**Hand-over note: visit to the switch-maintenance start-up**

They sell track upkeep to railway owners. Crews now oil the slide plates of switches by hand, standing in the track. They want a multirotor drone that flies to a switch, puts oil on each plate and flies on, with nobody on the rails. Two owners have agreed to trials this season, so the first aircraft must reach crews within months. After that they expect 20 a year.

What they need:

- Take-off mass under 25 kg with lubricant aboard; above that the permit changes.
- At most 1.8 m wide with rotors turning, for the pad on their trailer.
- 20 minutes of hover, with a quarter of the charge left.
- 0.9 kg of lubricant per flight, weighed with its cans. These are the approved aerosols: 65 mm across, one-inch valve, up to 6 bar, 157, 178 or 195 mm long. All three lengths must fit.
- 1 to 5 ml per plate. In a level hover, nothing but what delivers the oil comes within 350 mm of the plate.
- Anything that reaches the track may drag on a rail with 12 N sideways.
- Rails carry signalling current, so there must be no conducting path from the track to the aircraft.
- If anything is caught in the switch, the aircraft must free itself by its own lift.
- One failed motor must not bring it down.
- It lands at up to 0.5 m/s, sometimes on one side first.
- A stop that doesn't pass through the flight software, on the aircraft and from the ground.

They can pay about €35,000 each, so parts and labour should stay under €15,000.

We would build it ourselves: a small machining and sheet-metal shop with two fitters. There is no money for production moulds, and we have no carbon lay-up.

The designer's answer:

## What the brief turns into

I design for 20 kg, or 196 N. Four load cases set the structure:

- Full thrust: 55 N per rotor.
- Tip drag: 12 N sideways.
- Landing on two legs: 10 kg per leg at 0.5 m/s. With a leg stiffness near 34 N/mm this peaks at about 400 N per leg.
- Oil at 6 bar.

## Rotors inside 1.8 m

| Choice | Option | Verdict |
|---|---|---|
| Rotors | Four single | A failed motor tips it over |
| | Eight in a flat ring | At 1.8 m, with 50 mm gaps, rotors are 490 mm: 1.5 m² of disc, on eight arms |
| | **Four pairs, one above the other** | 711 mm rotors, 1.6 m² of disc, four arms |
| Oiling | Jet from above | The wash reaches about 14 m/s and carries the oil away |
| | Hanging hose | Sways, can't be aimed |
| | **Rigid lance** | Places the drop |
| Landing | Legs longer than the lance | Feet would break the 350 mm rule |
| | Telescopic lance | Sliding joints, and a hose to take up |
| | **Folding lance** | One hinge |

The pairs gain little disc area, and the lower rotor works in the upper one's wash. They win because two fitters build four arms instead of eight.

Motors stand on a 1,200 mm diagonal, so the width is 2 × (424 + 355.5) = 1,560 mm. Eight rotors at 55 N give 440 N; I count on 360 N after losses in the pairs, 1.8 times the weight. With one motor dead, its arm and the opposite one give 55 N each and the others 90 N each: 290 N, still above 196 N.

Ideal hover power is about 1.4 kW. At 63% overall efficiency that is 2.2 kW, or 50 A at 44.4 V. Each motor then takes 275 W, which at 40 turns a second is at most 1.1 N m against its rated 1.9 N m. Two 16 Ah packs give 32 × 0.75 / 50 = 0.48 h.

The packs lie left and right on the hub, between the discs, and clear the upper ones by about 31 mm. The leg sockets clear the lower discs by about 23 mm.

## Aluminium where carbon is usual

Four 30 × 1.5 mm aluminium arms weigh 0.8 kg; carbon would save about 0.35 kg of 20. That doesn't justify bought-in laminate under the cost aim. Both rotors of an arm at 55 N, 416 mm beyond the root, give 46 N m and 50 MPa.

Legs are 22 × 1 mm tube, splayed 29 degrees. At 400 N the lever beyond the socket is 226 mm, which gives 273 MPa. 6061 yields at about that stress, so legs are 7075, at about 500 MPa.

## A lance that folds, slips and lets go

The pivot is 742 mm above the tip, and the feet are 390 mm above it. For landing the lance swings rearward through 90 degrees; its tip then lies 742 mm behind the centre, and the rotors reach 780 mm.

- **Drive.** The lance weighs about 0.3 kg. Even with its mass at mid-reach it asks 0.3 × 9.81 × 0.37 = 1.1 N m. A self-locking worm gear motor gives 3.5 N m, so no brake is needed.
- **Clutch.** 5 N on the tip would put 3.7 N m on the worm. A disc spring therefore squeezes the hinge eye between friction washers that slip at 3 N m, or 4 N rearward at the tip.
- **Bearings.** Sideways drag gives 12 × 0.742 = 8.9 N m. Over 40 mm between two polymer bushes that is about 220 N each, near 3 MPa.
- **Insulation.** The lower tube is phenolic laminate, with 360 mm between the metal fittings inside it.
- **Release.** One nylon M2 screw holds the lower tube in its collar. Its 1.8 mm² core should shear at about 90 N; spare lift is 360 − 196 = 164 N. The oil line parts at an O-ring.

The decks carrying the lance hang from a short pylon. The upper deck is 3 mm thick because it takes the lance's moment.

## From can to plate

Two cans lean 20 degrees, one on each side. An angle under each can has three screw positions, one per can length, and a jack screw lifts the can until its valve opens. Check valves lead to one normally closed solenoid valve, which times the shot. The nozzle has a 0.8 mm jet. I expect about 3 ml/s, so shots last 0.3 to 1.7 s.

## Keeping sensors out of the rotors' shake

Rotors turn at roughly 40 to 62 Hz. The autopilot floats on four gel mounts of 0.6 N/mm: √(2,400 / 0.105) / 2π = 24 Hz. The 4 mm antenna masts sway at about 28 and 31 Hz (stiffness 985 and 1,200 N/m, under 31 g).

## Pieces for twenty aircraft a year

| Pieces | Material | Process | What it asks |
|---|---|---|---|
| Hub plates, decks, guard | 6061 | Laser | Flat outlines |
| Motor plates, battery trays | 5052 | Laser, bend | Inside radius of one thickness, which 6061-T6 may crack at |
| Root blocks, clamps, leg brackets, hinge cheeks, knuckle, manifold | 6061 | Milling | Straight bores |
| Pylon, collars, plugs, standoffs | 6061 | Turning | Round shapes, few cross holes |
| Arms, upper lance; legs | 6061; 7075 | Sawn tube | Stock sizes |
| Lower lance | Phenolic laminate | Sawn tube | Stock size |
| Pivot shaft | Stainless 303 | Turning | |
| Nozzle | Brass | Turning | Hexagon bar |
| Dome | Polycarbonate | Thermoforming | 6 degrees of draft, one simple tool |
| Can holders, dosing box, clips | PA12 | Powder printing | Holes to empty the powder |

Bought: motors, propellers, controllers, packs, gear motor, valve, fittings, avionics and connectors.

## Current, signals and oil lines

Each pack feeds its own fused power module, then a board between the hub plates with eight 30 A feeds. Supply and signal leads run inside the arms. The stop button and the radio's stop contact share one pair to both main switches, bypassing the autopilot. The valve shuts without current.

Wherever that pair breaks, the button or the contact leaves at least one main switch on, and the dosing board keeps its 12 V. So before each start the crew stops the aircraft once by the button and then, with everyone clear of the rotors, once from the ground. The autopilot blocks the rotors until the dosing board has fallen silent both times, in that order, and answered again.

Fed through the autopilot, the radio would lose the ground stop with that supply. It therefore draws its 1 W / 5 V = 0.2 A from separate 0.5 A regulators, one in each power module, by the spare ways of the stop leads.

A slack loop of hose serves the hinge. A coil in the lower tube lets either end plug be drawn out.

## Building it and opening it again

Arms are built complete on the bench. The payload hangs under the bottom plate, then the top plate closes the hub. Each arm slides in between the plates and is held by four bolts, which also hold its leg bracket. One arm comes out by those bolts and its plugs; at the front left and rear right, the battery tray over the bolts comes off first. Cans, packs and propellers go on last.

## Check against the brief

| Target | Verdict |
|---|---|
| Under 25 kg | Met by estimate: 20 kg; packs 8, motors, propellers and controllers 3.4 and cans 0.9 leave 7.7 for the rest |
| 1.8 m wide | Met when it stands square to the pad: 1.56 m; corner to corner the rotors span 1.91 m, so it must land within 20 degrees of square |
| 20 min hover | To be tested; the sum gives 29 |
| 0.9 kg, three can lengths | Met with two 178 mm cans if each weighs the 0.45 kg I assume, which the scales must show; all three lengths fit, but two of the shortest carry less, and the start-up must say whether that will do |
| 1 to 5 ml | To be tested; depends on the oil's viscosity |
| 350 mm clear | Met: 390 mm, at the feet |
| No conducting path | Met when dry: 360 mm of insulation |
| 12 N drag | To be tested; of the 8.9 N m the clutch faces hold at most 500 N × 13 mm = 6.5 N m, and the eye's bore must take the rest |
| Frees itself | To be tested: 90 N against 164 N |
| One motor out | To be tested |
| 0.5 m/s landing | Tube holds; its thin wall at the socket's rim is to be tested |
| Independent stop | Not met yet: no flight software in the path, a broken pair prevents a start, and the radio has a supply of its own, but a hand reaches the button only past the blades. Before release, the button must stand clear of them, and the pair must be monitored in flight |
| Cost | Not costed; aluminium, stock tube and printed nylon serve it, but parts and labour have yet to be priced against the €15,000 |
| First aircraft within months | Not shown until suppliers' lead times are in; the dome alone needs a forming tool, which the shop can turn itself instead of buying a production mould |

Trade-offs I accept, save where a change is due before release:

- The motors and hub are open, so this is a dry-weather aircraft. Whether the trials can keep to dry days is a question to the start-up, not answered yet; if not, the motors must be of a rainproof kind, the hub needs covers, and the lower tube needs sheds against a wet film.
- The clutch yields only when the tip is pushed rearward; pushed forward, the lance bears on its stop. If the lance fails to fold, the aircraft must therefore land creeping forward. A gust from the front or the side could still tip it over with its rotors turning, so the pad must get a catch that grips the lower tube while the aircraft pulls itself off it, as from a switch. This is not solved yet: I still have to work out how the catch closes on an 18 mm tube and holds more than the 90 N that shear the screw, and how the aircraft brings the tube into it. What is left of the lance ends 414 − 390 = 24 mm above the feet; this way of landing must be tested.
- The stop button sits between the rotors, so normal starting and stopping is done from the ground. In an emergency a hand would still reach in past the blades, so the button must move to the end of a boom that runs forward between the front discs, as far as their front edge. I still have to work out how the hub holds this boom, and how it stays out of the rotors' shake.
- A stop pair that breaks in flight is found only before the next start. I don't accept this one: the power modules must send a small current round the pair, through a resistor across its end at the button, and report a break to the ground.
- Fold motor, valve and computer have like plugs on the dosing board and must be told apart.

The model doesn't have the pad's catch, the stop button's boom and the stop pair's monitor yet, which are due before release.

design.py (build123d, millimetres) builds the pieces and their assembly, and ends with product, the parts list, where each made piece names the folder of its shop programs. Its other words: bodies: what moves as one, the first standing still; joins: how the copies of a body hold; joints: a tree, each at 0 in the pose drawn; stops: copies that meet at the end of a range; cables: drawn only; order: each copy with the way it comes from, and how far; show: about six seconds of the product at work; yearly: how many are made in a year; spec: the ratings, loads, sizes and flows of such a product; drives: what moves each axis; tools: tool points with their payload; balances: it walks, flies, swims or balances. Part 1 of 4:

FILE: design.py
import math

from build123d import *


HUB_Z = 870  # the arms' plane above the nozzle's tip
ARM_R = 600  # centre to motor axis
ARM_ANGLES = (225, 315, 45, 135)  # front left, front right, rear right, rear left
ARM_D = 30
ARM_WALL = 1.5
ARM_START, ARM_END = 105, 653
PLATE_T = 2
HUB_HALF = 138
TONGUE_END, TONGUE_W = 186, 56  # the plates reach out along each arm
M2_CLEAR, M3_CLEAR, M4_CLEAR = 2.2, 3.4, 4.5
PITCH = {2: 0.4, 3: 0.5, 4: 0.7, 5: 0.8, 6: 1, 10: 1, 12: 1}
LEAD_IN = 0.5
SHEET_CORNER = 2
EDGE_BREAK, BREAK_FROM = 0.3, 10  # on both faces of the hub plates, round the outline and each opening wider than this; the smaller ones are covered

CLAMP_W, CLAMP_H, CLAMP_T = 52, 18, 10
CLAMP_GAP = 1  # left between two halves, so that the bolts squeeze the tube; they are tightened to 1.5 N m, which puts 80 MPa on the crown
CLAMP_BOLT = 20.5
HUB_CLAMPS = (115, 179)  # where an arm's two root blocks stand; it slides out with them once their four bolts are drawn
MOTOR_CLAMP = 46  # to each side of the motor axis
CLAMP_PLACES = (ARM_R - MOTOR_CLAMP, ARM_R + MOTOR_CLAMP)
DOWEL_D, DOWEL_L = 4, 8  # spring pins that locate the inner root block and both motor plates on an arm
MOUNT_DOWEL = 27  # under the motor's base, which keeps the pin in
DOWEL_HOLE = 4.3
COLLAR_D, COLLAR_NOSE, COLLAR_L, COLLAR_LAND = 35, 32.5, 26, 12
BOND = 0.2  # play of a bonded seat
UNIT_THREAD = 6  # depth of the M3 holes in bought units

# Keyed plugs on the leads: width, thickness, length outside the socket and in it, and the socket's wall
XT90, XT30, MR60 = (21, 11, 12, 11, 1.2), (10.2, 5.2, 7, 5, 0.6), (22, 8, 7, 8, 0.8)
GH4, GH6 = (6.25, 4.15, 2.2, 3.5, 0), (8.75, 4.15, 2.2, 3.5, 0)  # JST GH
XT90_PITCH, XT30_PITCH, MR60_PITCH = 10.9, 5, 7
XT150_D, XT150_IN, XT150_GRIP, XT150_OUT = 8, 12, 10, 10  # single poles, so that they pass the large grommets one at a time
COAX_D, COAX_IN, COAX_SLEEVE, COAX_OUT = 2.4, 2.5, 3.6, 5  # MMCX
PLUG_GRIP = 0.04

BELLY_Z = HUB_Z - CLAMP_H - PLATE_T
FLOOR_Z = HUB_Z - CLAMP_H
CEILING_Z = HUB_Z + CLAMP_H
TOP_Z = CEILING_Z + PLATE_T
STANDOFF_D, STANDOFF_THREAD = 8, 12
STANDOFF_FAR, STANDOFF_NEAR = 130, 74
TRAY_POSTS = [(sx * STANDOFF_FAR, sy * STANDOFF_NEAR) for sx in (-1, 1) for sy in (-1, 1)]
FREE_POSTS = [(y, x) for x, y in TRAY_POSTS]

# Motor mounts: one bent plate carries a motor and, on its flange, that motor's controller
MOUNT_T, MOUNT_BEND, MOUNT_L = 2.5, 2.5, 110
MOUNT_FACE = CLAMP_H + MOUNT_T
MOUNT_SIDE = CLAMP_W / 2 + MOUNT_BEND + MOUNT_T
MOUNT_VENT = 22
MOTOR_D, MOTOR_SEAT = 80, 31.5
MOTOR_BASE_D, MOTOR_PCD = 62, 36
MOTOR_SHAFT, MOTOR_BEARING, MOTOR_BEARING_W = 12, 21, 5  # size 6801
MOTOR_BEARINGS = (2.5, 18)
STATOR_D, STATOR_SLOTS, MOTOR_POLES = 72, 36, 42
PROP_R, PROP_HUB_D, PROP_HUB_T = 355.5, 30, 8
PROP_PCD, PROP_PILOT = 20, 10
PROP_Z = MOUNT_FACE + MOTOR_SEAT + PROP_HUB_T / 2
BLADE = [  # radius, chord, thickness, pitch angle, drop of the chord's middle
    (6, 25, 7.4, 0, 0), (22, 27, 7.2, 2, 0), (42, 35, 6.6, 11, 1.2), (68, 55, 6, 20, 5.5), (100, 66, 5.4, 19, 7), (145, 63, 4.6, 14, 4.8),
    (200, 54, 3.8, 10.5, 2.4), (260, 42, 3, 8, 0.6), (315, 30, 2.2, 6.7, -0.6), (344, 19, 1.6, 6.2, -1.2), (PROP_R, 7, 1, 6, -1.5)]
ROTOR_ANGLES = ((12, -14), (100, 8), (10, -8), (95, 4))  # where the upper and the lower propeller of each arm stand
COVER_D, COVER_T, COVER_SPIGOT, COVER_BORE = 28, 2.5, 2, 6
ESC_L, ESC_W, ESC_T, ESC_X = 68, 32, 12, 17
ESC_HOLES = (ESC_X - 20, ESC_X + 20)
ESC_SUPPLY, ESC_SIGNAL, ESC_PHASES = (0, 8.3), (-5.3, 3), (4, 6)  # its sockets, across it and above its heat sink; the first two plugs pass the lead sleeve
WIRE_X, WIRE_HOLE = -32, 16  # where the leads leave the tube
LEAD_SLEEVE = (WIRE_HOLE + 0.4, 13, 20, 20)  # outside, bore, length, flange

# Legs
LEG_D, LEG_SPLAY = 22, 29
LEG_WALL = 1  # in 7075 a leg springs 22 mm and takes 8 J before it yields
LEG_ROOT = 183  # where a leg's axis meets the belly
LEG_START, LEG_END, LEG_BOLT = 14, 515, 24  # along that axis
LEG_BOLT_HOLE, LEG_BOLT_SEAT = 4.2, (8, 1.5)
SOCKET_W, SOCKET_ROOT, SOCKET_END, SOCKET_D, SOCKET_RIM = 30, 32, 54, 26, 6
SOCKET_PLAY = 0.2
EAR_T, RIB_T, RIB_END, RIB_FILLET = 10, 12, 18, 7
FOOT_D, FOOT_L, FOOT_SOLE = 26, 28, 5
FOOT_BORE = 21.4  # stretched over the leg

# Packs, given for the left side; the right side is the same, turned half round
PACK_X, PACK_W, PACK_H, PACK_EDGE = -171, 118, 86, 4
PACK_L = 180
TRAY_T, TRAY_BEND, TRAY_INNER, TRAY_OUTER = 2, 2, -109, -236
TRAY_HALF, TRAY_LIP = 95, 16
TRAY_SCREW_X = -117
TRAY_WINDOW = (-188, 62, 44)  # middle, length, width
PAD_T, PAD_RELIEF = 5, 10
PACK_Z = TOP_Z + TRAY_T + PAD_T
STRAP_Y, STRAP_W, STRAP_T = 50, 25, 1.5
MODULE_Y, MODULE_SIZE, MODULE_HOLE = -110, (50, 26, 16), 14
MODULE_PORT_Z, MODULE_INLET, MODULE_STOP = 11, 6.5, 16
SHELF_AT, SHELF_LEAN = (-129, MODULE_Y, 35), 45  # above the tray's underside; the pack's socket leans, so that its leads can bend clear of the top plate
SHELF_L, SHELF_W, SHELF_PLAY = 42, 20, 0.4
XT90_FLANGE, XT90_EARS, XT90_BACK, XT90_CUP = (38, 12, 3), 30, 17, (7, 6)  # XT90E panel socket: ears outside its body, and sleeved solder cups behind it
MAINS_X = -55  # where the pack's leads pass the top plate

# Dome, autopilot and masts
DOME_R, DOME_T, DOME_DRAFT, DOME_ROOT = 84, 1.8, 6, 3
DOME_FLANGE, DOME_CORNER, DOME_SCREW, DOME_HOLE = 180, 30, 70, 4
DOME_SCREWS = [(sx * DOME_SCREW, sy * DOME_SCREW) for sx in (-1, 1) for sy in (-1, 1)]
DAMPER_D, DAMPER_H, DAMPER_STUD = 10, 12, 8  # the autopilot floats at 24 Hz, under the rotors' 40 to 62
DAMPER_HEX = 2  # a spanner holds the stud here while its nut is turned
DAMPERS = [(sx * 36, sy * 26) for sx in (-1, 1) for sy in (-1, 1)]
PILOT_TRAY, PILOT_SIZE, PILOT_HOLE = (88, 68), (44, 64, 22), 24
PILOT_Z = TOP_Z + DAMPER_H + PLATE_T
PILOT_COLUMNS, PILOT_ROWS = (-13.5, -4.5, 4.5, 13.5), (6, 15)  # each lead has its own socket
RADIO_X, RADIO_SIZE, RADIO_LEADS = -62, (22, 46, 12), (1.6, 9)
MASTS = [(0, -128), (-100, 22), (100, 22)]
MAST_LENGTHS = (141, 132, 132)
MAST_D = 4  # the antennas sway at 28 and 31 Hz, under the rotors' band like the autopilot
MAST_FOOT_D, MAST_FOOT_T, MAST_FOOT_H, MAST_NECK, MAST_SEATED = 17, 5, 10, 7, 8
SEAT_D, SEAT_T, SEAT_H, SEAT_SEATED = 26, 2, 12, 8
MAST_SCREWS, SEAT_SCREWS = [(-5.5, 0), (5.5, 0)], [(-9.5, 0), (9.5, 0)]  # foot and seat are bonded with these in line, which clocks the compass
MAST_Z = TOP_Z + MAST_FOOT_H - MAST_SEATED
PUCK_D, PUCK_H = 54, 9
CLIP_Z, CLIP_H, CLIP_PITCH, CLIP_BORE, CLIP_WALL = 944, 28, 5, MAST_D + 0.4, 1.3
LAMP_Y, LAMP_SIZE, LAMP_HOLE = -131, (26, 12, 24), 9
BUTTON_Y, BUTTON_HOLE = 128, 12.2
LOOM_Y, SIGNAL_R = 58, 62  # where the autopilot's leads pass the top plate
MAST_GROMMETS = [(18, -125), (-100, 0), (100, 0)]
RADIO_GROMMETS = [(RADIO_X, -36), (RADIO_X, 36)]
AERIAL_AT, AERIAL_D, AERIAL_L = (24, -131), 9, 80  # the radio's two whips hang under the belly, where plates and packs don't screen them
AERIAL_STUD, AERIAL_STUD_L, AERIAL_HOLE = 6.35, 10, 6.5  # SMA bulkhead, 1/4-36
CLINCH_HOLE, POST_HOLE = 4.2, 7.1  # for a self-clinching nut M3 and standoff M4

# Distribution board
PDB_T, PDB_SPACER, PDB_FLAT, PDB_HALF, PDB_EYE = 2, 6, 54, 58, 14
PDB_Z = FLOOR_Z + PDB_SPACER
PDB_HOLES = [(-43, 0), (43, 0), (0, -34), (0, 34)]
PDB_HOLE, DRIVER_HOLE = 4.3, 9
FEED_R, FEED_Y, FEED_PITCH, FEED_SIZE = 44, 9, 7.2, (26, 15.5, 8.3)  # XT60
PDB_INLET, INLET_HOLE, FEED_HOLE = (7, 51), 5, 2.7
PDB_OUTLET, OUTLET_SIZE, OUTLET_PITCH, OUTLET_HOLE = (-27, 0), (9, 8, 13), 3.96, 1.7  # JST VH

# Payload cluster
DECK_LOW, DECK_GAP = 763, 25
DECK_HIGH = DECK_LOW + PLATE_T + DECK_GAP
UPPER_DECK_T = 3  # it takes the lance's whole moment into the pylon's neck
DECK_TOP = DECK_HIGH + UPPER_DECK_T
DECK_LEFT, DECK_RIGHT, DECK_HALF = -96, 72, 50
DECK_NOTCH = (-74, 48)  # clears the left can holder
DECK_POSTS = [(-88, -44), (-88, 44), (62, -44), (-30, 44)]
PYLON_H = BELLY_Z - DECK_TOP
PYLON_D, PYLON_NECK, PYLON_NECK_H, PYLON_RIM = 54, 30, 22, 13
PYLON_BORE, PYLON_CAVITY, PYLON_CAVITY_H, PYLON_SPIGOT = 14, 26, 24, 31
PYLON_TOP_PCD, PYLON_FOOT_PCD = 42, 22
CAMERA_X, CAMERA_SIZE, CAMERA_HOLE, LENS_D = -52, (30, 30, 20), 11.5, 14
RANGER_X, RANGER_SIZE, RANGER_HOLE = 64, (16, 36, 36), 12
COMPUTER_AT, COMPUTER_SIZE, COMPUTER_HOLE = (53, -2), (38, 64, 22), 24

# Lance and its fold, about an axis along x
PIVOT_Z = 742  # the lance folds back here for landing
PIVOT_D, IDLER_D, PIVOT_PLAY = 12, 10, 0.04
BUSH_L, BUSH_T = 7, 1
DRIVE_BUSH, IDLER_BUSH = (PIVOT_D, 14, 20), (IDLER_D, 12, 18)  # bore, seat, flange
END_PLAY = 0.2
KNUCKLE_W, KNUCKLE_R, KNUCKLE_L = 25.6, 14, 43
KNUCKLE_SOCKET, KNUCKLE_ROOM, KNUCKLE_ROOM_D = 20, 27, 14
HOSE_IN, HOSE_HOLE = -19.5, 6
HOSE_SLEEVE = (HOSE_HOLE + 0.4, 4.6, 8, 9)
PIN_Z, PIN_D, PIN_L, PIN_HOLE = -36, 3, 24, 3.2
MAGNET_AT, MAGNET_D, MAGNET_T = (-9, -21), 4, 2
CHEEK_T, DRIVE_CHEEK_X, IDLER_CHEEK_X = 7, 14, -21  # their inner faces
CHEEK_TOP, CHEEK_BOTTOM, CHEEK_REAR, DRIVE_FRONT, IDLER_FRONT = DECK_LOW - PIVOT_Z, -34, 36, -42, -24
CHEEK_SCREWS, CHEEK_THREAD, CHEEK_CORNER = (-16, 21), 8, 2
CHEEK_HOLES = [(x, y) for x in (DRIVE_CHEEK_X + CHEEK_T / 2, IDLER_CHEEK_X - CHEEK_T / 2) for y in CHEEK_SCREWS]
STOP_D, STOP_THREAD = 6, 8
STOP_AT = (30, KNUCKLE_R + STOP_D / 2)
LIMITS = [MAGNET_AT, (-MAGNET_AT[1], MAGNET_AT[0])]  # lance down, lance folded
GUARD_RIGHT, GUARD_FRONT, GUARD_REAR = 80, -44, 26
GUARD_Z = PIVOT_Z + CHEEK_BOTTOM - PLATE_T
GEARBOX, GEARBOX_END, GEARBOX_THREAD, GEAR_CAN = (58, 40, 33), 18, 7, (31.5, 52)
GEAR_SHAFT, GEAR_OUT, GEAR_FLAT, GEAR_FLAT_L = 8, 15, 7, 12
GEAR_HOLES = [(y, z) for y in (-35, 13) for z in (-15, 15)]
GEAR_HOLE, GEAR_SEAT = 5, (8.5, 2.5)  # wide, so that the gearbox centres itself on the pivot shaft

# Slip clutch: the knuckle's eye is squeezed between two friction washers. At 3 N m, six times what the lance's weight asks, it slips and spares the worm
CLUTCH_D, CLUTCH_COLLAR, EYE_W, FRICTION_T = 26, 8, 12, 1
KEYED_T, CLUTCH_FLATS, KEYED_PLAY = 2, 10, 0.3
DISC_D, DISC_BORE, DISC_T, DISC_FREE, DISC_FITTED = 25, 12.2, 0.7, 1.6, 1.15  # about 500 N as fitted; the nut sets the torque
COLLAR_RIGHT = DRIVE_CHEEK_X - BUSH_T - END_PLAY
COLLAR_LEFT = COLLAR_RIGHT - CLUTCH_COLLAR
SET_SCREW_X = COLLAR_RIGHT - CLUTCH_COLLAR / 2
EYE_RIGHT = COLLAR_LEFT - FRICTION_T
EYE_LEFT = EYE_RIGHT - EYE_W
KEYED_RIGHT = EYE_LEFT - FRICTION_T
KEYED_LEFT = KEYED_RIGHT - KEYED_T

# Tubes of the lance. Their collar is rigid. One nylon screw holds the lower tube in it: a tube that is caught shears this at about 90 N,
# half the spare thrust, slides out, and pulls the oil line apart at an O-ring
UPPER_D, LOWER_D = 20, 18
LANCE_WALL = 1
COUPLER_Z, COUPLER_D, COUPLER_L = 414, 24, 44
COUPLER_SOCKET, COUPLER_SPIGOT, COUPLER_PLAY = 40, 40, 0.2
COUPLER_SCREWS, SHEAR_Z = (12, 30), 32  # above the collar's shoulder, and above its mouth
TOP_SPIGOT, TOP_FLANGE, NIPPLE_D, NIPPLE_L, NIPPLE_SEAL = 20, 2, 5.4, 8, 4.5  # the lower tube's top plug
NOZZLE_H, NOZZLE_AF, NOZZLE_CONE, NOZZLE_STUD, NOZZLE_BORE, NOZZLE_JET = 8, 8, 3, 8, 2, 0.8
SEAL_BORE, SEAL_CORD, SEAL_GROOVE, SEAL_W = 4, 1, 5.6, 1.5  # O-ring 4 x 1, squeezed by a fifth
TIP_FLANGE, TIP_SPIGOT, TIP_PLAY, TIP_THREAD, PORT_THREAD = 4, 26, 0.2, 10, 6
TIP_SCREW_Z, TIP_SCREW_THREAD, TIP_SCREW_DRILLED = 17, 4.6, 5.4
LOWER_Z = NOZZLE_H + TIP_FLANGE
LOWER_L = COUPLER_Z + COUPLER_SOCKET - TOP_FLANGE - LOWER_Z
TOP_PLUG_Z = LOWER_Z + LOWER_L - TOP_SPIGOT
UPPER_Z = COUPLER_Z + COUPLER_L
UPPER_L = PIVOT_Z - KNUCKLE_L + KNUCKLE_SOCKET - UPPER_Z

# Dosing
CAN_AT, CAN_LEAN = (154, 0, 808), 20  # middle of the right can's shoulder
CAN_D, CAN_L = 65, 178
CAN_DOME = 11  # its bottom is hollow by so much
CAN_LENGTHS = (157, CAN_L, 195)  # the heel has a hole for each; the first and last are the 400 and 500 ml cans of FEA 214
CUP_D, CUP_Z, STEM_D, STEM_Z = 32.5, 16, 4, 23  # one-inch aerosol valve cup, its stem held 1 mm down
ADAPTER_D, ADAPTER_LOW, ADAPTER_TOP, ADAPTER_FLAT, ADAPTER_PORT = 36, 13, 34, 16, 27.5
SPIGOT_D, SPIGOT_H, SPIGOT_PLAY, PASSAGE = 12, 4, 0.6, 2.5
STEM_SOCKET, STEM_SEAL_Z = 4.2, 19
ELBOW_DIP = 30  # of its hose, from square to the can
SPINE_X, SPINE_R, SPINE_FRONT, SPINE_END, SPINE_BORE = -45, 20, -27, -184, 25
HEEL_L, HEEL_W, HEEL_T, HEEL_GAP, HEEL_PLAY = 75, 16, 6, 2, 0.5  # an angle in a channel of the spine; its foot reaches under both sides of the can's rim
HEEL_X, HEEL_Z = -CAN_D / 2 - HEEL_PLAY - HEEL_T, -CAN_L - HEEL_GAP - HEEL_T
HEEL_SCREW_Z, HEEL_SCREW_L = -135, 30
JACK_D, JACK_L = 6, 20  # a stainless screw in the can's hollow lifts it until its cup meets the adapter, which opens the can against about 50 N
JACK_TIP, JACK_OUT, JACK_IN = 3, 1.6, 1.4  # its nylon tip spares the tinplate: across, outside the screw and in it
HEAD = [(SPINE_FRONT, -10), (-58, -10), (-66, 4), (-75, 13), (-75, 28), (-46, 43)]
HOLDER_PAD, HOLDER_SCREWS = (102, 152), [(x, y) for x in (112, 128) for y in (-11, 11)]
CAN_STRAP_Z, CAN_STRAP_W = -88, 12
MANIFOLD_Y, MANIFOLD_SIZE, MANIFOLD_CORNER = -34, (44, 22, 22), 2
MANIFOLD_Z = DECK_LOW + PLATE_T
GALLERY_Z, VALVE_SEAT_Z, OUTLET_Z, VALVE_THREAD, ORIFICE = 6, 10, 13, 5.5, 2
VALVE_D, VALVE_SEAT_D, VALVE_SEAT_H, OUTLET_DRILLED = 10, 3, 0.5, 7.4
MANIFOLD_SCREWS = [(-10, 7), (10, -7)]
COIL_D, COIL_H = 22, 24
VALVE_STROKE = 1
BOX_OUTLINE = [(DECK_RIGHT, 820), (DECK_RIGHT, 750), (84, 716), (112, 726), (112, 830)]
BOX_FRONT, BOX_REAR, BOX_WALL, BOX_EDGE, LID_T = 26, 100, 2, 5, 2.5
BOX_SIDE, BOX_Y, BOX_Z = BOX_OUTLINE[-1][0], (BOX_FRONT + BOX_REAR) / 2, 799
BOX_LUG, BOX_SCREWS, BOX_DRAIN = (50, 36), [(55, 43), (66, 43)], (90, 3)
LID_SCREWS = [(y, z) for y in (BOX_FRONT + 5.5, BOX_REAR - 5.5) for z in (733, 822)]
DOSER_X, DOSER_Z, DOSER_SIZE, DOSER_T, DOSER_HOLE = 84, 760, (52, 62), 1.6, 3.2  # the board stays in the box, and its sockets face the lid
DOSER_HOLES = [(sx * 22, sy * 26) for sx in (-1, 1) for sy in (-1, 1)]
HARNESS_SIZE, HARNESS_PITCH, SENSOR_SIZE = (7.5, 6.4, 9.8), 2.5, (10, 6.4, 9.8)  # JST XA, two and three ways; each plug passes the grommet
HARNESS_PLUGS = [(-7, 21), (-7, 9), (12, -3)]  # fold motor, valve, computer
SENSOR_PLUGS = [(8, 21), (8, 9)]  # lance folded, lance down
LINK_PLUG, LINK_SIZE = (-14, -3), (12.5, 6.4, 9.8)  # the autopilot's link has four ways, so that it and a limit switch's lead can't change places
DOSER_INLET = (0, -3)
TIE_X, TIE_BUNDLE, TIE_STRAP, TIE_HEAD = 79.2, 13, (1.2, 3.6), (6.4, 6.2, 4.6)  # behind the grommet, it takes the pull off the plugs

UP = (Align.CENTER, Align.CENTER, Align.MIN)
DOWN = (Align.CENTER, Align.CENTER, Align.MAX)
SIGNS = (-1, 1)


def polar(r, angle):
    return r * math.cos(math.radians(angle)), r * math.sin(math.radians(angle))


def circle_of(pcd):
    """Four holes on a pitch circle."""
    return [polar(pcd / 2, 45 + 90 * k) for k in range(4)]


def along_arms(s, t=0):
    """A place s out along each arm and t to its side."""
    return [polar(math.hypot(s, t), a + math.degrees(math.atan2(t, s))) for a in ARM_ANGLES]


def both_sides(places):
    return [(k * x, k * y) for k in (1, -1) for x, y in places]


def facing(origin, way):
    """A place whose z axis points that way."""
    return Location(Plane(origin, z_dir=way))


def port(origin, way, across):
    """A socket's mouth: its plug stands out that way, with its width across."""
    return Location(Plane(origin, x_dir=across, z_dir=way))


def half_section(points):
    """The half section of a round piece, from its (radius, z) corners."""
    with BuildSketch(Plane.XZ) as section:
        with BuildLine():
            Polyline(*points, close=True)
        make_face()
    return section.sketch


def tapped(size, depth, drilled=None):
    """The room of a tapped hole that goes down from the origin."""
    core = (size - PITCH[size]) / 2
    drilled = drilled or depth + 3 * PITCH[size]
    with BuildPart() as room:
        revolve(half_section([(0, 0), (size / 2, 0), (size / 2, -depth), (core, -depth), (core, -drilled), (0, -drilled - 0.6 * core)]), Axis.Z)
    return room.part


def keyed(width, thickness):
    with BuildSketch() as section:
        Rectangle(width, thickness)
        chamfer(section.vertices().group_by(Axis.X)[-1], thickness / 5)
    return section.sketch


def plug_nose(size, less=0):
    """The part of a plug that goes in, down from the origin."""
    width, thickness, _, depth, wall = size
    with BuildPart() as nose:
        extrude(keyed(width - 2 * wall - less, thickness - 2 * wall - less), -depth)
    return nose.part


def cable_plug(size):
    with BuildPart() as plug:
        extrude(keyed(*size[:2]), size[2])
        add(plug_nose(size))
    return plug.part


def on_leg(along, out=0):
    """A place (x, z) along a leg's axis and out from it, under the belly."""
    sin, cos = math.sin(math.radians(LEG_SPLAY)), math.cos(math.radians(LEG_SPLAY))
    return LEG_ROOT + along * sin + out * cos, -along * cos + out * sin


LEG_FRAME = Pos(LEG_ROOT, 0, 0) * Rot(0, 180 - LEG_SPLAY, 0)  # z runs down the leg
CAN_FRAME = Pos(CAN_AT) * Rot(0, -CAN_LEAN, 0)  # z runs up the right can
SHELF_FRAME = Pos(SHELF_AT) * Rot(0, -SHELF_LEAN, 0)  # z runs out of the left pack's socket


# Hub

def hub_outline():
    with BuildSketch() as outline:
        Rectangle(2 * HUB_HALF, 2 * HUB_HALF)
        with PolarLocations(TONGUE_END, 4, 45):
            Rectangle(TONGUE_W, TONGUE_W, align=(Align.MIN, Align.CENTER), mode=Mode.SUBTRACT)
            Rectangle(TONGUE_W, TONGUE_W, align=(Align.MAX, Align.CENTER))
        fillet(outline.vertices(), 4)
        with PolarLocations(sum(HUB_CLAMPS) / 2, 4, 45):
            RectangleRounded(36, 24, 6, mode=Mode.SUBTRACT)
        with Locations(*[p for s in HUB_CLAMPS for k in SIGNS for p in along_arms(s, k * CLAMP_BOLT)], *TRAY_POSTS, *FREE_POSTS):
            Circle(M4_CLEAR / 2, mode=Mode.SUBTRACT)
    return outline.sketch


def open_edges(plate):
    """The edges of a plate that hands, leads and grommets meet."""
    return [edge for face in plate.faces().filter_by(Axis.Z) for wire in face.wires() if wire.bounding_box().size.X > BREAK_FROM for edge in wire.edges()]


def make_bottom_plate():
    with BuildPart() as plate:
        with BuildSketch():
            add(hub_outline())
            with PolarLocations(79, 4):
                RectangleRounded(28, 50, 8, mode=Mode.SUBTRACT)
            with PolarLocations(79, 4, 45):
                RectangleRounded(46, 30, 8, mode=Mode.SUBTRACT)  # fingers reach the arms' plugs through these
            Circle(PYLON_SPIGOT / 2 + 0.15, mode=Mode.SUBTRACT)
            with Locations(*circle_of(PYLON_TOP_PCD), *both_sides(HOLDER_SCREWS)):
                Circle(M4_CLEAR / 2, mode=Mode.SUBTRACT)
            with Locations(*PDB_HOLES):
                Circle(POST_HOLE / 2, mode=Mode.SUBTRACT)
            with Locations(*both_sides([AERIAL_AT])):
                Circle(AERIAL_HOLE / 2, mode=Mode.SUBTRACT)
            with Locations(*both_sides([(k * MODULE_HOLE, MODULE_Y) for k in SIGNS]), *[(k * LAMP_HOLE, LAMP_Y) for k in SIGNS]):
                Circle(M3_CLEAR / 2, mode=Mode.SUBTRACT)
        extrude(amount=PLATE_T)
        chamfer(open_edges(plate), EDGE_BREAK)
    return plate.part


LARGE_GROMMETS = both_sides([(MAINS_X, MODULE_Y), (0, -LOOM_Y)])
SMALL_GROMMETS = along_arms(SIGNAL_R) + MAST_GROMMETS + RADIO_GROMMETS
MAST_HOLES = [(x + dx, y + dy) for x, y in MASTS for dx, dy in MAST_SCREWS]
TOP_CLINCHES = DOME_SCREWS + both_sides([(TRAY_SCREW_X, 0)])
LARGE_GROMMET, SMALL_GROMMET = (20, 15, 25), (12, 8, 15)  # hole, bore, flange


def make_top_plate():
    with BuildPart() as plate:
        with BuildSketch():
            add(hub_outline())
            with Locations(*[(sx * HUB_HALF, sy * STRAP_Y) for sx in SIGNS for sy in SIGNS]):
                RectangleRounded(2 * (HUB_HALF + TRAY_INNER + 2), STRAP_W + 5, 2, mode=Mode.SUBTRACT)  # the straps pass under the trays
            RectangleRounded(44, 78, 10, mode=Mode.SUBTRACT)  # with two holes, it lets a driver reach the distribution board's screws
            for places, d in ((LARGE_GROMMETS, LARGE_GROMMET[0]), (SMALL_GROMMETS, SMALL_GROMMET[0]), (TOP_CLINCHES, CLINCH_HOLE),
                              (DAMPERS, M4_CLEAR), (MAST_HOLES, M3_CLEAR), ([(0, BUTTON_Y)], BUTTON_HOLE), (PDB_HOLES[:2], DRIVER_HOLE)):
                with Locations(*places):
                    Circle(d / 2, mode=Mode.SUBTRACT)
        extrude(amount=PLATE_T)
        chamfer(open_edges(plate), EDGE_BREAK)
    return plate.part


def post(d, length, size, thread):
    """A round post, tapped at both ends."""
    with BuildPart() as bar:
        Cylinder(d / 2, length, align=UP)
        chamfer(bar.edges().filter_by(GeomType.CIRCLE), 0.3)
        with Locations(Pos(0, 0, length), Rot(180, 0, 0)):
            add(tapped(size, thread), mode=Mode.SUBTRACT)
    return bar.part


def make_hub_standoff():
    return post(STANDOFF_D, 2 * CLAMP_H, 4, STANDOFF_THREAD)


def make_tube_clamp():
    """The upper half; the tube runs along x."""
    with BuildPart() as clamp:
        with BuildSketch(Plane.YZ) as outline:
            with Locations((0, CLAMP_GAP / 2)):
                Rectangle(CLAMP_W, CLAMP_H - CLAMP_GAP / 2, align=(Align.CENTER, Align.MIN))
            fillet(outline.vertices(), 1)
            Circle(ARM_D / 2, mode=Mode.SUBTRACT)
            chamfer(outline.vertices().filter_by(lambda v: abs(math.hypot(v.X, v.Y) - ARM_D / 2) < 0.01), LEAD_IN)
        extrude(amount=CLAMP_T / 2, both=True)
        with Locations(*[(0, k * CLAMP_BOLT, CLAMP_H) for k in SIGNS]):
            Hole(M4_CLEAR / 2)
    return clamp.part


def root_outline():
    with BuildSketch(Plane.YZ) as outline:
        RectangleRounded(CLAMP_W, 2 * CLAMP_H, 1)
    return outline.sketch


def make_root_block():
    """Bonded round an arm, which runs along x. The glue is pressed in by the hole below, which in the inner block then takes a pin."""
    with BuildPart() as block:
        extrude(root_outline(), CLAMP_T / 2, both=True)
        chamfer(block.faces().filter_by(Axis.X).edges(), LEAD_IN)
        with Locations(*[facing((k * CLAMP_T / 2, 0, 0), (k, 0, 0)) for k in SIGNS]):
            CounterSinkHole((ARM_D + BOND) / 2, (ARM_D + BOND) / 2 + LEAD_IN, CLAMP_T, 90)
        with Locations(*[(0, k * CLAMP_BOLT, CLAMP_H) for k in SIGNS]):
            Hole(M4_CLEAR / 2)
        Cylinder(DOWEL_D / 2, CLAMP_H, align=DOWN, mode=Mode.SUBTRACT)
    return block.part


# Arms and rotors

def make_arm_tube():
    with BuildPart() as tube:
        with BuildSketch(Plane.YZ.offset(ARM_START)):
            Circle(ARM_D / 2)
            Circle(ARM_D / 2 - ARM_WALL, mode=Mode.SUBTRACT)
        extrude(amount=ARM_END - ARM_START)
        with Locations((HUB_CLAMPS[0], 0, 0)):
            Cylinder(DOWEL_HOLE / 2, ARM_D, align=DOWN, mode=Mode.SUBTRACT)
        with Locations((ARM_R + MOUNT_DOWEL, 0, 0)):
            Hole(DOWEL_HOLE / 2)
        with Locations((ARM_R + WIRE_X, 0, 0)):
            Cylinder(WIRE_HOLE / 2, 2 * ARM_D, rotation=(90, 0, 0), mode=Mode.SUBTRACT)
    return tube.part


def lead_in_bore(r, z0, z1):
    """The corners of a bore from z0 down to z1, with a lead-in at both ends."""
    return [(r + LEAD_IN, z0), (r, z0 - LEAD_IN), (r, z1 + LEAD_IN), (r + LEAD_IN, z1)]


COLLAR_OUTSIDE = [(COLLAR_D / 2 - LEAD_IN, 0), (COLLAR_D / 2, LEAD_IN), (COLLAR_D / 2, COLLAR_LAND), (COLLAR_NOSE / 2, COLLAR_L)]
COLLAR_INSIDE = lead_in_bore((ARM_D + BOND) / 2, COLLAR_L, 0)


def make_arm_collar():
    with BuildPart() as collar:
        revolve(half_section(COLLAR_OUTSIDE + COLLAR_INSIDE), Axis.Z)
    return collar.part


def make_motor_plate():
    """The upper one; its origin is where the motor's axis meets the arm's."""
    with BuildPart() as plate:
        with BuildSketch(Plane.YZ) as section:
            Polygon((-CLAMP_W / 2, CLAMP_H), (MOUNT_SIDE - MOUNT_T, CLAMP_H), (MOUNT_SIDE - MOUNT_T, -MOUNT_FACE), (MOUNT_SIDE, -MOUNT_FACE),
                    (MOUNT_SIDE, MOUNT_FACE), (-CLAMP_W / 2, MOUNT_FACE), align=None)
            fillet(section.vertices().sort_by_distance((MOUNT_SIDE - MOUNT_T, CLAMP_H, 0))[0], MOUNT_BEND)
            fillet(section.vertices().sort_by_distance((MOUNT_SIDE, MOUNT_FACE, 0))[0], MOUNT_BEND + MOUNT_T)
        extrude(amount=MOUNT_L / 2, both=True)
        fillet(plate.edges().filter_by(Axis.Z).group_by(Axis.Y)[0] + plate.edges().filter_by(Axis.Y).group_by(Axis.Z)[0], SHEET_CORNER)
        with Locations(Plane.XY.offset(MOUNT_FACE)):
            Hole(MOUNT_VENT / 2, MOUNT_T)
            with Locations((MOUNT_DOWEL, 0)):
                Hole(DOWEL_D / 2, MOUNT_T)
            with Locations(*circle_of(MOTOR_PCD), *[(sx * MOTOR_CLAMP, sy * CLAMP_BOLT) for sx in SIGNS for sy in SIGNS]):
                Hole(M4_CLEAR / 2, MOUNT_T)
        with Locations(Plane.XZ.offset(-MOUNT_SIDE)):
            with Locations((WIRE_X, 0)):
                Hole(WIRE_HOLE / 2, MOUNT_T)
            with Locations(*[(x, 0) for x in ESC_HOLES]):
                Hole(M3_CLEAR / 2, MOUNT_T)
    return plate.part


def make_motor_base():
    top = MOTOR_BEARINGS[1] + MOTOR_BEARING_W
    seat, shoulder = MOTOR_BEARING / 2, MOTOR_BEARING / 2 - 1
    low = MOTOR_BEARINGS[0] + MOTOR_BEARING_W
    with BuildPart() as base:
        revolve(half_section([(seat, 0), (MOTOR_BASE_D / 2 - 1, 0), (MOTOR_BASE_D / 2, 1), (MOTOR_BASE_D / 2, 4), (22, 4), (22, 6.5), (14, 6.5), (14, top), (seat, top),
                              (seat, MOTOR_BEARINGS[1]), (shoulder, MOTOR_BEARINGS[1]), (shoulder, low), (seat, low)]), Axis.Z)
        with Locations(*circle_of(MOTOR_PCD)):
            Hole(2, 6.5)
        with PolarLocations(26, 8, 22.5):
            Box(5, 12, 10, mode=Mode.SUBTRACT)  # cooling air comes in here
    return base.part


def make_motor_stator():
    with BuildPart() as stator:
        revolve(half_section([(14, 11), (24, 11), (25, 7), (STATOR_D / 2 - 2, 7), (STATOR_D / 2 - 1, 9), (STATOR_D / 2, 9), (STATOR_D / 2, 19),
                              (STATOR_D / 2 - 1, 19), (STATOR_D / 2 - 2, 21), (25, 21), (24, 17), (14, 17)]), Axis.Z)
        with PolarLocations(STATOR_D / 2, STATOR_SLOTS):
            Box(20, 0.8, 50, mode=Mode.SUBTRACT)  # between the coils
    return stator.part


def make_motor_bearing():
    with BuildPart() as bearing:
        r0, r1, w = MOTOR_SHAFT / 2 + 0.02, MOTOR_BEARING / 2, MOTOR_BEARING_W
        revolve(half_section([(r0, 0), (r0 + 1.3, 0), (r0 + 1.3, 0.4), (r1 - 1.3, 0.4), (r1 - 1.3, 0), (r1, 0), (r1, w), (r1 - 1.3, w), (r1 - 1.3, w - 0.4),
                              (r0 + 1.3, w - 0.4), (r0 + 1.3, w), (r0, w)]), Axis.Z)
    return bearing.part


def make_motor_bell():
    r, shaft, hub = MOTOR_D / 2, MOTOR_SHAFT / 2, COVER_D / 2
    rest = MOTOR_BEARINGS[1] + MOTOR_BEARING_W + 0.05
    with BuildPart() as bell:
        revolve(half_section([(3, 0.5), (shaft, 0.5), (shaft, rest), (shaft + 1.3, rest), (shaft + 1.3, 24), (hub, 24), (hub + 2, 26.5), (r - 1.5, 24.5), (r - 1.5, 4.5), (r - 0.5, 4.5),
                              (r, 5), (r, 21.5), (r - 0.4, 22), (r, 22.5), (r, 26), (r - 1.5, 27.2), (hub + 2, 29), (hub, 29.5), (hub, MOTOR_SEAT), (PROP_PILOT / 2 - 0.05, MOTOR_SEAT),
                              (PROP_PILOT / 2 - 0.05, MOTOR_SEAT + 2.5), (PROP_PILOT / 2 - 0.5, MOTOR_SEAT + 3), (3, MOTOR_SEAT + 3)]), Axis.Z)
        with BuildSketch(Plane.XY.offset(24.2)):
            with PolarLocations(28, 6):
                RectangleRounded(13, 18, 4)
        extrude(amount=6, mode=Mode.SUBTRACT)  # air windows between six spokes
        with Locations(*[(x, y, MOTOR_SEAT) for x, y in circle_of(PROP_PCD)]):
            Hole(1.5, 6.5)
    return bell.part


def make_motor_magnets():
    with BuildPart() as magnets:
        with BuildSketch(Plane.XY.offset(8)):
            Circle(MOTOR_D / 2 - 1.5)
            Circle(STATOR_D / 2 + 0.4, mode=Mode.SUBTRACT)
            with PolarLocations(STATOR_D / 2, MOTOR_POLES):
                Rectangle(3.6, 1, mode=Mode.SUBTRACT)
        extrude(amount=12)
    return magnets.part


def make_motor_retainer():
    with BuildPart() as ring:
        with BuildSketch(Plane.XY.offset(0.5)):
            Circle(MOTOR_SHAFT / 2 + 1.3)
            Circle(MOTOR_SHAFT / 2, mode=Mode.SUBTRACT)
        extrude(amount=MOTOR_BEARINGS[0] - 0.55)
    return ring.part


def aerofoil(radius, chord, thickness, pitch, drop):
    """A blade's section; its nose points to +y, and it rounds off toward the hub."""
    sharp = min((radius - BLADE[0][0]) / 60, 1)
    points = []
    for k in range(12):
        cos, sin = polar(1, 30 * k)
        points.append((chord / 2 * cos, thickness / 2 * sin * (1 + 0.5 * sharp * cos) + 0.035 * sharp * chord * sin * sin))
    with BuildSketch(Plane((radius, 0, -drop), x_dir=(0, *polar(1, pitch)), z_dir=(1, 0, 0))) as section:
        with BuildLine():
            Spline(*points, periodic=True)
        make_face()
    return section.sketch


def make_ccw_propeller():
    with BuildPart() as blade:
        loft([aerofoil(*row) for row in BLADE])
    with BuildPart() as propeller:
        Cylinder(PROP_HUB_D / 2, PROP_HUB_T)
        with PolarLocations(0, 2):
            add(blade.part)
        Hole(PROP_PILOT / 2)
        with Locations(*circle_of(PROP_PCD)):
            Hole(1.6)
    return propeller.part


def make_cw_propeller():
    with BuildPart() as propeller:
        mirror(make_ccw_propeller(), Plane.XZ)
    return propeller.part


COVER_OUTSIDE = [(PROP_PILOT / 2 - 0.55, -COVER_SPIGOT), (PROP_PILOT / 2 - 0.05, LEAD_IN - COVER_SPIGOT), (PROP_PILOT / 2 - 0.05, 0), (COVER_D / 2, 0),
                 (COVER_D / 2, COVER_T - LEAD_IN), (COVER_D / 2 - LEAD_IN, COVER_T)]


def make_propeller_cover():
    with BuildPart() as cover:
        revolve(half_section(COVER_OUTSIDE + [(COVER_BORE / 2, COVER_T), (COVER_BORE / 2, -COVER_SPIGOT)]), Axis.Z)
        with Locations(*circle_of(PROP_PCD)):
            Hole(M3_CLEAR / 2)
    return cover.part


ESC_PORTS = [(size, port((end * ESC_L / 2, *place), (end, 0, 0), (0, 1, 0))) for size, end, place in ((XT30, -1, ESC_SUPPLY), (GH4, -1, ESC_SIGNAL), (MR60, 1, ESC_PHASES))]


def make_speed_controller():
    """It lies on its heat sink at z = 0."""
    with BuildPart() as esc:
        Box(ESC_L, ESC_W, ESC_T, align=UP)
        fillet(esc.edges().filter_by(Axis.X), 2.5)
        with Locations((0, 0, ESC_T)):
            with GridLocations(9, 1, 6, 1):
                Box(0.8, ESC_W, 0.8, mode=Mode.SUBTRACT)
        with Locations(*[(x - ESC_X, 0) for x in ESC_HOLES]):
            Hole(1.5, 6.5)
        for size, place in ESC_PORTS:
            with Locations(place):
                add(plug_nose(size, PLUG_GRIP), mode=Mode.SUBTRACT)
    return esc.part


def rubber_sleeve(d, bore, length, flange):
    """Pushed into a hole, it guards what passes from the edges."""
    with BuildPart() as guard:
        r, inside = d / 2, bore / 2
        revolve(half_section([(inside, -length), (r - 0.6, -length), (r, 2 - length), (r, 0), (flange / 2, 0), (flange / 2, 1), (flange / 2 - 0.5, 1.5),
                              (inside + 0.8, 1.5), (inside, 0.7)]), Axis.Z)
    return guard.part


def make_arm_plug():
    bore = ARM_D / 2 - ARM_WALL
    with BuildPart() as plug:
        ribs = [p for z in (-11.3, -8.5, -5.7, -2.8) for p in ((bore - 1.2, z), (bore + PLUG_GRIP, z), (bore + PLUG_GRIP, z + 0.9), (bore - 1.2, z + 0.9))]
        revolve(half_section([(0, 0), (bore - 2.8, 0), (bore - 2.8, -13), (bore - 1.2, -13), *ribs, (bore - 1.2, 0), (ARM_D / 2, 0), (ARM_D / 2, 4), (0, 4)]), Axis.Z)
        fillet(plug.faces().sort_by(Axis.Z)[-1].edges(), 1.6)
    return plug.part


# Legs

def bracket_root(end):
    """The side view of the block round a leg, down to that place on its axis."""
    half, rise = SOCKET_W / 2, SOCKET_W / 2 * math.tan(math.radians(LEG_SPLAY))
    return [on_leg(-rise, -half), on_leg(end, -half), on_leg(end, half), on_leg(rise, half)]


def bracket_side(end):
    """The side view of that block with its rib."""
    root, start = bracket_root(end), HUB_CLAMPS[0] - CLAMP_T / 2
    with BuildSketch() as side:
        Polygon((start, 0), (start, -EAR_T), (start + CLAMP_T, -EAR_T), on_leg(RIB_END, -SOCKET_W / 2), *root[1:], align=None)
        fillet(side.vertices().sort_by_distance((*on_leg(RIB_END, -SOCKET_W / 2), 0))[0], RIB_FILLET)
    return side.sketch


def make_leg_bracket():
    """Along the arm's x, with the belly at z = 0."""
    with BuildPart() as bracket:
        extrude(Plane.XZ * bracket_side(SOCKET_ROOT), RIB_T / 2, both=True)
        with BuildSketch(Plane.XZ):
            Polygon(*bracket_root(SOCKET_ROOT), align=None)
        extrude(amount=SOCKET_W / 2, both=True)
        with Locations(*[(s, 0, 0) for s in HUB_CLAMPS]):
            Box(CLAMP_T, CLAMP_W, EAR_T, align=DOWN)
        with Locations(LEG_FRAME * Pos(0, 0, SOCKET_END)):
            Cylinder(SOCKET_D / 2, SOCKET_END - SOCKET_ROOT, align=DOWN)
            Cylinder(SOCKET_W / 2, SOCKET_RIM, align=DOWN)  # the leg bears on this rim in a landing
            CounterSinkHole((LEG_D + SOCKET_PLAY) / 2, (LEG_D + SOCKET_PLAY) / 2 + LEAD_IN, SOCKET_END - LEG_START, 90)
        with Locations(LEG_FRAME * facing((0, SOCKET_W / 2, LEG_BOLT), (0, 1, 0))):
            CounterBoreHole(LEG_BOLT_HOLE / 2, LEG_BOLT_SEAT[0] / 2, LEG_BOLT_SEAT[1], SOCKET_W)
        with Locations(*[(s, k * CLAMP_BOLT, 0) for s in HUB_CLAMPS for k in SIGNS]):
            Hole(2, EAR_T)
    return bracket.part


def tube(d, wall, length):
    with BuildPart() as stock:
        with BuildSketch():
            Circle(d / 2)
            Circle(d / 2 - wall, mode=Mode.SUBTRACT)
        extrude(amount=length)
    return stock.part


def make_leg():
    with BuildPart() as leg:
        add(tube(LEG_D, LEG_WALL, LEG_END - LEG_START))
        with Locations((0, 0, LEG_BOLT - LEG_START)):
            Cylinder(LEG_BOLT_HOLE / 2, 2 * LEG_D, rotation=(90, 0, 0), mode=Mode.SUBTRACT)
    return leg.part


def make_foot():
    with BuildPart() as foot:
        r, mouth = FOOT_D / 2, FOOT_SOLE - FOOT_L
        revolve(half_section([(0, 0), (FOOT_BORE / 2, 0), (FOOT_BORE / 2, mouth + 1), (LEG_D / 2 + 0.2, mouth), (r - 0.7, mouth), (r, mouth + 2), (r, -8), (r - 0.7, -7), (r + 0.5, -5), (r + 0.5, FOOT_SOLE), (0, FOOT_SOLE)]), Axis.Z)
        fillet(foot.faces().sort_by(Axis.Z)[-1].edges(), 3.5)
    return foot.part


# Packs

TRAY_HOLES = [p for p in TRAY_POSTS if p[0] < 0]


def tray_cuts():
    """Windows, holes and strap notches in the tray's floor."""
    with BuildSketch() as cuts:
        with Locations(*[(TRAY_WINDOW[0], y) for y in (-58, 0, 58)]):
            RectangleRounded(*TRAY_WINDOW[1:], 8)
        with Locations(*[(TRAY_INNER, k * STRAP_Y) for k in SIGNS]):
            RectangleRounded(2 * (TRAY_INNER - PACK_X - PACK_W / 2), STRAP_W + 4, 1)
        with Locations(*TRAY_HOLES):
            Circle(M4_CLEAR / 2)
        with Locations((TRAY_SCREW_X, 0)):
            Circle(M3_CLEAR / 2)
    return cuts.sketch


def riser_outline(top):
    """The strip that rises from the front lip, in x and z; it ends that far above the shelf's face."""
    with BuildSketch() as riser:
        with Locations(Pos(SHELF_AT[0], SHELF_AT[2]) * Rot(0, 0, SHELF_LEAN) * Pos(0, top)):
            Rectangle(SHELF_L, TRAY_HALF, align=(Align.CENTER, Align.MAX))
        with Locations((TRAY_INNER, TRAY_LIP / 2)):
            Rectangle(TRAY_HALF, TRAY_HALF, align=(Align.MAX, Align.MIN), mode=Mode.INTERSECT)
    return riser.sketch


XT90_SCREWS = [(k * XT90_EARS / 2, 0) for k in SIGNS]


def shelf_cuts():
    with BuildSketch() as cuts:
        RectangleRounded(XT90[0] + SHELF_PLAY, XT90[1] + SHELF_PLAY, 0.5)
        with Locations(*XT90_SCREWS):
            Circle(M3_CLEAR / 2)
    return cuts.sketch


def socket_shelf():
    """The riser's top, bent outward; its face lies on z = 0."""
    lip, outside = TRAY_T - TRAY_HALF - SHELF_AT[1], TRAY_BEND + TRAY_T
    with BuildPart() as shelf:
        with BuildSketch(Plane.YZ):
            with BuildLine():
                Polyline((lip - outside, -TRAY_T), (-SHELF_W / 2, -TRAY_T), (-SHELF_W / 2, 0), (lip - outside, 0))
                RadiusArc((lip - outside, 0), (lip, -outside), outside)
                Line((lip, -outside), (lip - TRAY_T, -outside))
                RadiusArc((lip - outside, -TRAY_T), (lip - TRAY_T, -outside), TRAY_BEND)
            make_face()
        extrude(amount=SHELF_L / 2, both=True)
        fillet(shelf.edges().filter_by(Axis.Z).group_by(Axis.Y)[0], SHEET_CORNER)
        extrude(shelf_cuts(), -TRAY_T, mode=Mode.SUBTRACT)
    return shelf.part


def make_battery_tray():
    """Its lips stop the pack, and nothing stands proud inside them."""
    with BuildPart() as tray:
        with BuildSketch(Plane.YZ.offset(TRAY_OUTER)):
            RectangleRounded(2 * TRAY_HALF, 4 * TRAY_LIP, TRAY_BEND + TRAY_T, align=(Align.CENTER, Align.MIN))
            with Locations((0, TRAY_T)):
                RectangleRounded(2 * (TRAY_HALF - TRAY_T), 4 * TRAY_LIP, TRAY_BEND, align=(Align.CENTER, Align.MIN), mode=Mode.SUBTRACT)
            Rectangle(3 * TRAY_HALF, 2 * TRAY_LIP, mode=Mode.INTERSECT)
        extrude(amount=TRAY_INNER - TRAY_OUTER)
        fillet(tray.edges().filter_by(Axis.Y).group_by(Axis.Z)[-1], SHEET_CORNER)
        extrude(tray_cuts(), TRAY_T, mode=Mode.SUBTRACT)
        extrude(Plane.XZ.offset(TRAY_HALF) * riser_outline(-TRAY_BEND - TRAY_T), TRAY_T, dir=(0, 1, 0))
        with Locations(SHELF_FRAME):
            add(socket_shelf())
    return tray.part


def make_battery_pad():
    with BuildPart() as pad:
        with BuildSketch():
            with Locations((PACK_X, 0)):
                RectangleRounded(PACK_W - 2, PACK_L - 4, 4)
            with Locations(*[(TRAY_WINDOW[0], y) for y in (-58, 0, 58)]):
                RectangleRounded(*TRAY_WINDOW[1:], 8, mode=Mode.SUBTRACT)
            with Locations(*TRAY_HOLES):
                Circle(PAD_RELIEF / 2, mode=Mode.SUBTRACT)
            with Locations((TRAY_SCREW_X + 3, 0)):
                SlotOverall(PAD_RELIEF + 6, PAD_RELIEF, mode=Mode.SUBTRACT)
        extrude(amount=PAD_T)
    return pad.part


def make_battery():
    """Two bricks of six cells, one on the other."""
    with BuildPart() as pack:
        with Locations((0, 0, 0), (0, 0, PACK_H / 2 + 0.5)):
            Box(PACK_W, PACK_L, PACK_H / 2 - 0.5, align=UP)
        fillet(pack.edges(), PACK_EDGE)
        with Locations((0, 0, PACK_H / 2)):
            Box(PACK_W - 3 * PACK_EDGE, PACK_L - 3 * PACK_EDGE, 2)
    return pack.part


def make_balance_plug():
    with BuildPart() as plug:
        Box(18, 5, 8, align=(Align.CENTER, Align.MAX, Align.CENTER))
        with Locations(*[(k * 6, -5, 0) for k in SIGNS]):
            Box(1, 1.4, 6)  # keys
    return plug.part


def make_battery_strap():
    inner, outer, top = PACK_X + PACK_W / 2, PACK_X - PACK_W / 2, PACK_Z + PACK_H - TOP_Z
    with BuildSketch() as bundle:
        Polygon((TRAY_OUTER, 0), (inner, 0), (inner, top), (outer - 0.1, top), (TRAY_OUTER, TRAY_T), align=None)
        fillet(bundle.vertices().group_by(Axis.Y)[-1], PACK_EDGE - 0.5)
    with BuildPart() as strap:
        with BuildSketch(Plane.XZ):
            offset(bundle.sketch, STRAP_T)
            add(bundle.sketch, mode=Mode.SUBTRACT)
        extrude(amount=STRAP_W / 2, both=True)
    return strap.part


def make_battery_socket():
    """Its flange lies on z = 0."""
    with BuildPart() as socket:
        with BuildSketch():
            RectangleRounded(*XT90_FLANGE[:2], 3)
            with Locations(*XT90_SCREWS):
                Circle(1.6, mode=Mode.SUBTRACT)
        extrude(amount=XT90_FLANGE[2])
        extrude(keyed(*XT90[:2]), -XT90_BACK)
        with Locations(*[(k * XT90_PITCH / 2, 0, -XT90_BACK) for k in SIGNS]):
            Cylinder(XT90_CUP[0] / 2, XT90_CUP[1], align=DOWN)
        with Locations((0, 0, XT90_FLANGE[2])):
            add(plug_nose(XT90, PLUG_GRIP), mode=Mode.SUBTRACT)
    return socket.part


def make_battery_plug():
    with BuildPart() as plug:
        add(cable_plug(XT90))
        with Locations(*[(0, k * XT90[1] / 2, z) for k in SIGNS for z in (3, 6, 9)]):
            Box(12, 1, 1.2, mode=Mode.SUBTRACT)  # grip
    return plug.part


def unit_case(size, holes, radius=3):
    """A bought unit in its case, on z = 0, with tapped M3 holes in its underside."""
    with BuildPart() as case:
        with BuildSketch():
            RectangleRounded(size[0], size[1], radius)
        extrude(amount=size[2])
        chamfer(case.faces().sort_by(Axis.Z)[-1].edges(), 1)
        for hole in holes:
            with Locations(hole):
                Hole(1.5, UNIT_THREAD)
    return case.part


MODULE_HOLES = [(k * MODULE_HOLE, 0) for k in SIGNS]

LAMP_HOLES = [(k * LAMP_HOLE, 0) for k in SIGNS]
PILOT_HOLES = [(0, k * PILOT_HOLE) for k in SIGNS]
CAMERA_HOLES = [(0, k * CAMERA_HOLE) for k in SIGNS]
RANGER_HOLES = [(0, k * RANGER_HOLE) for k in SIGNS]
COMPUTER_HOLES = [(0, k * COMPUTER_HOLE) for k in SIGNS]


MODULE_PORTS = [*[facing((-MODULE_SIZE[0] / 2, k * MODULE_INLET, MODULE_PORT_Z), (-1, 0, 0)) for k in SIGNS],
                *[facing((k * PDB_INLET[0], MODULE_SIZE[1] / 2, MODULE_PORT_Z), (0, 1, 0)) for k in SIGNS]]  # in from the pack, out to the board
STOP_PORTS = [port((k * MODULE_STOP, 0, MODULE_SIZE[2]), (0, 0, 1), (1, 0, 0)) for k in SIGNS]  # the stop pair passes in and out


def make_power_module():
    with BuildPart() as module:
        add(unit_case(MODULE_SIZE, MODULE_HOLES))
        with Locations(*MODULE_PORTS):
            Cylinder((XT150_D - PLUG_GRIP) / 2, XT150_IN, align=DOWN, mode=Mode.SUBTRACT)
        with Locations(*STOP_PORTS):
            add(plug_nose(GH4, PLUG_GRIP), mode=Mode.SUBTRACT)
    return module.part


def make_mains_plug():
    """A nylon shroud round a 6 mm contact. Plus and minus are male and female, so that they can't be crossed; both are drawn alike"""
    with BuildPart() as plug:
        r, grip = XT150_D / 2, XT150_GRIP / 2
        revolve(half_section([(0, 0), (r - 0.8, 0), (r - 0.8, -XT150_IN), (r - 0.4, -XT150_IN), (r, 0.8 - XT150_IN), (r, 0), (grip, 0), (grip, XT150_OUT - 2), (r, XT150_OUT),
                              (0, XT150_OUT)]), Axis.Z)
    return plug.part


def make_distribution_board():
    with BuildPart() as board:
        with BuildSketch():
            Rectangle(2 * PDB_HALF, 2 * PDB_HALF)
            Rectangle(2 * PDB_FLAT, 2 * PDB_FLAT, 45, mode=Mode.INTERSECT)
            Circle(PDB_EYE / 2, mode=Mode.SUBTRACT)
            inlets = both_sides([(k * PDB_INLET[0], PDB_INLET[1]) for k in SIGNS])
            pins = [p for k in SIGNS for pole in SIGNS for p in along_arms(FEED_R, k * FEED_Y + pole * FEED_PITCH / 2)]
            outlet = [(PDB_OUTLET[0] + k * OUTLET_PITCH / 2, PDB_OUTLET[1]) for k in SIGNS]
            for places, d in ((PDB_HOLES, PDB_HOLE), (inlets, INLET_HOLE), (pins, FEED_HOLE), (outlet, OUTLET_HOLE)):
                with Locations(*places):
                    Circle(d / 2, mode=Mode.SUBTRACT)
        extrude(amount=PDB_T)
    return board.part


def make_feed_connector():
    """An XT60 board socket with its plug; the pins stand at the origin, the leads leave toward +x."""
    with BuildPart() as feed:
        with Locations((-2, 0, 0)):
            Box(*FEED_SIZE, align=(Align.MIN, Align.CENTER, Align.MIN))
        chamfer(feed.edges().filter_by(Axis.X).group_by(Axis.Y)[0], 2)
        with Locations(*[(x, 0, FEED_SIZE[2]) for x in (7.7, 16, 18, 20)]):
            Box(0.6, FEED_SIZE[1], 1, mode=Mode.SUBTRACT)
    return feed.part


def latched_plug(size):
    with BuildPart() as plug:
        Box(*size, align=UP)
        with Locations((0, -size[1] / 2, size[2] * 0.6)):
            Box(3, 3, size[2] * 0.6)  # latch
    return plug.part


def make_payload_plug():
    return latched_plug(OUTLET_SIZE)


# Dome, autopilot and masts

def dome_solid(wall, flange):
    """What lies under the dome's outside (wall = 0) or its inside (wall = DOME_T), with a round flange of that radius."""
    r, level = DOME_R - wall, DOME_T - wall
    flank = polar(r, DOME_DRAFT)
    foot = (flank[0] + (flank[1] - level) * math.tan(math.radians(DOME_DRAFT)), level)
    with BuildPart() as solid:
        with BuildSketch(Plane.XZ) as section:
            with BuildLine():
                Polyline((0, r), (0, -10), (flange, -10), (flange, level), foot, flank)
                RadiusArc(flank, (0, r), -r)
            make_face()
            fillet(section.vertices().sort_by_distance((*foot, 0))[0], DOME_ROOT + wall)
        revolve(axis=Axis.Z)
    return solid.part


def make_dome():
    with BuildPart() as dome:
        add(dome_solid(0, DOME_FLANGE))
        add(dome_solid(DOME_T, DOME_FLANGE + 1), mode=Mode.SUBTRACT)
        with BuildSketch():
            RectangleRounded(DOME_FLANGE, DOME_FLANGE, DOME_CORNER)
        extrude(amount=2 * DOME_R, mode=Mode.INTERSECT)
        with Locations(*DOME_SCREWS):
            Hole(DOME_HOLE / 2, 2 * DOME_T)
    return dome.part


def make_autopilot_tray():
    with BuildPart() as tray:
        with BuildSketch():
            RectangleRounded(*PILOT_TRAY, 8)
            RectangleRounded(28, 32, 5, mode=Mode.SUBTRACT)
            with Locations(*DAMPERS):
                Circle(M4_CLEAR / 2, mode=Mode.SUBTRACT)
            with Locations(*PILOT_HOLES):
                Circle(M3_CLEAR / 2, mode=Mode.SUBTRACT)
        extrude(amount=PLATE_T)
    return tray.part


MODULE_COLUMN = 1  # the power modules' sockets, in the lower rows


def pilot_port(end, column, row):
    """In the autopilot's front (-1) or rear (1) end."""
    return port((PILOT_COLUMNS[column], end * PILOT_SIZE[1] / 2, PILOT_ROWS[row]), (0, end, 0), (1, 0, 0))


RADIO_PORT = port((-PILOT_SIZE[0] / 2, 0, PILOT_ROWS[0]), (-1, 0, 0), (0, 1, 0))
PILOT_PORTS = [pilot_port(end, column, row) for end in SIGNS for row in (0, 1) for column in range(4) if (column, row) != (MODULE_COLUMN, 0)] + [RADIO_PORT]
POWER_PORTS = [pilot_port(end, MODULE_COLUMN, 0) for end in SIGNS]


def make_autopilot():
    with BuildPart() as pilot:
        add(unit_case(PILOT_SIZE, PILOT_HOLES))
        for size, places in ((GH4, PILOT_PORTS), (GH6, POWER_PORTS)):
            with Locations(*places):
                add(plug_nose(size, PLUG_GRIP), mode=Mode.SUBTRACT)
    return pilot.part


COAX_PORTS = [facing((-k * RADIO_LEADS[0], k * RADIO_SIZE[1] / 2, RADIO_LEADS[1]), (0, k, 0)) for k in SIGNS]


def make_radio():
    with BuildPart() as radio:
        add(unit_case(RADIO_SIZE, []))
        with Locations(*COAX_PORTS):
            Cylinder((COAX_D - PLUG_GRIP) / 2, COAX_IN, align=DOWN, mode=Mode.SUBTRACT)
    return radio.part


def make_coax_plug():
    with BuildPart() as plug:
        Cylinder(COAX_SLEEVE / 2, COAX_OUT, align=UP)
        Cylinder(COAX_D / 2, COAX_IN, align=DOWN)
    return plug.part
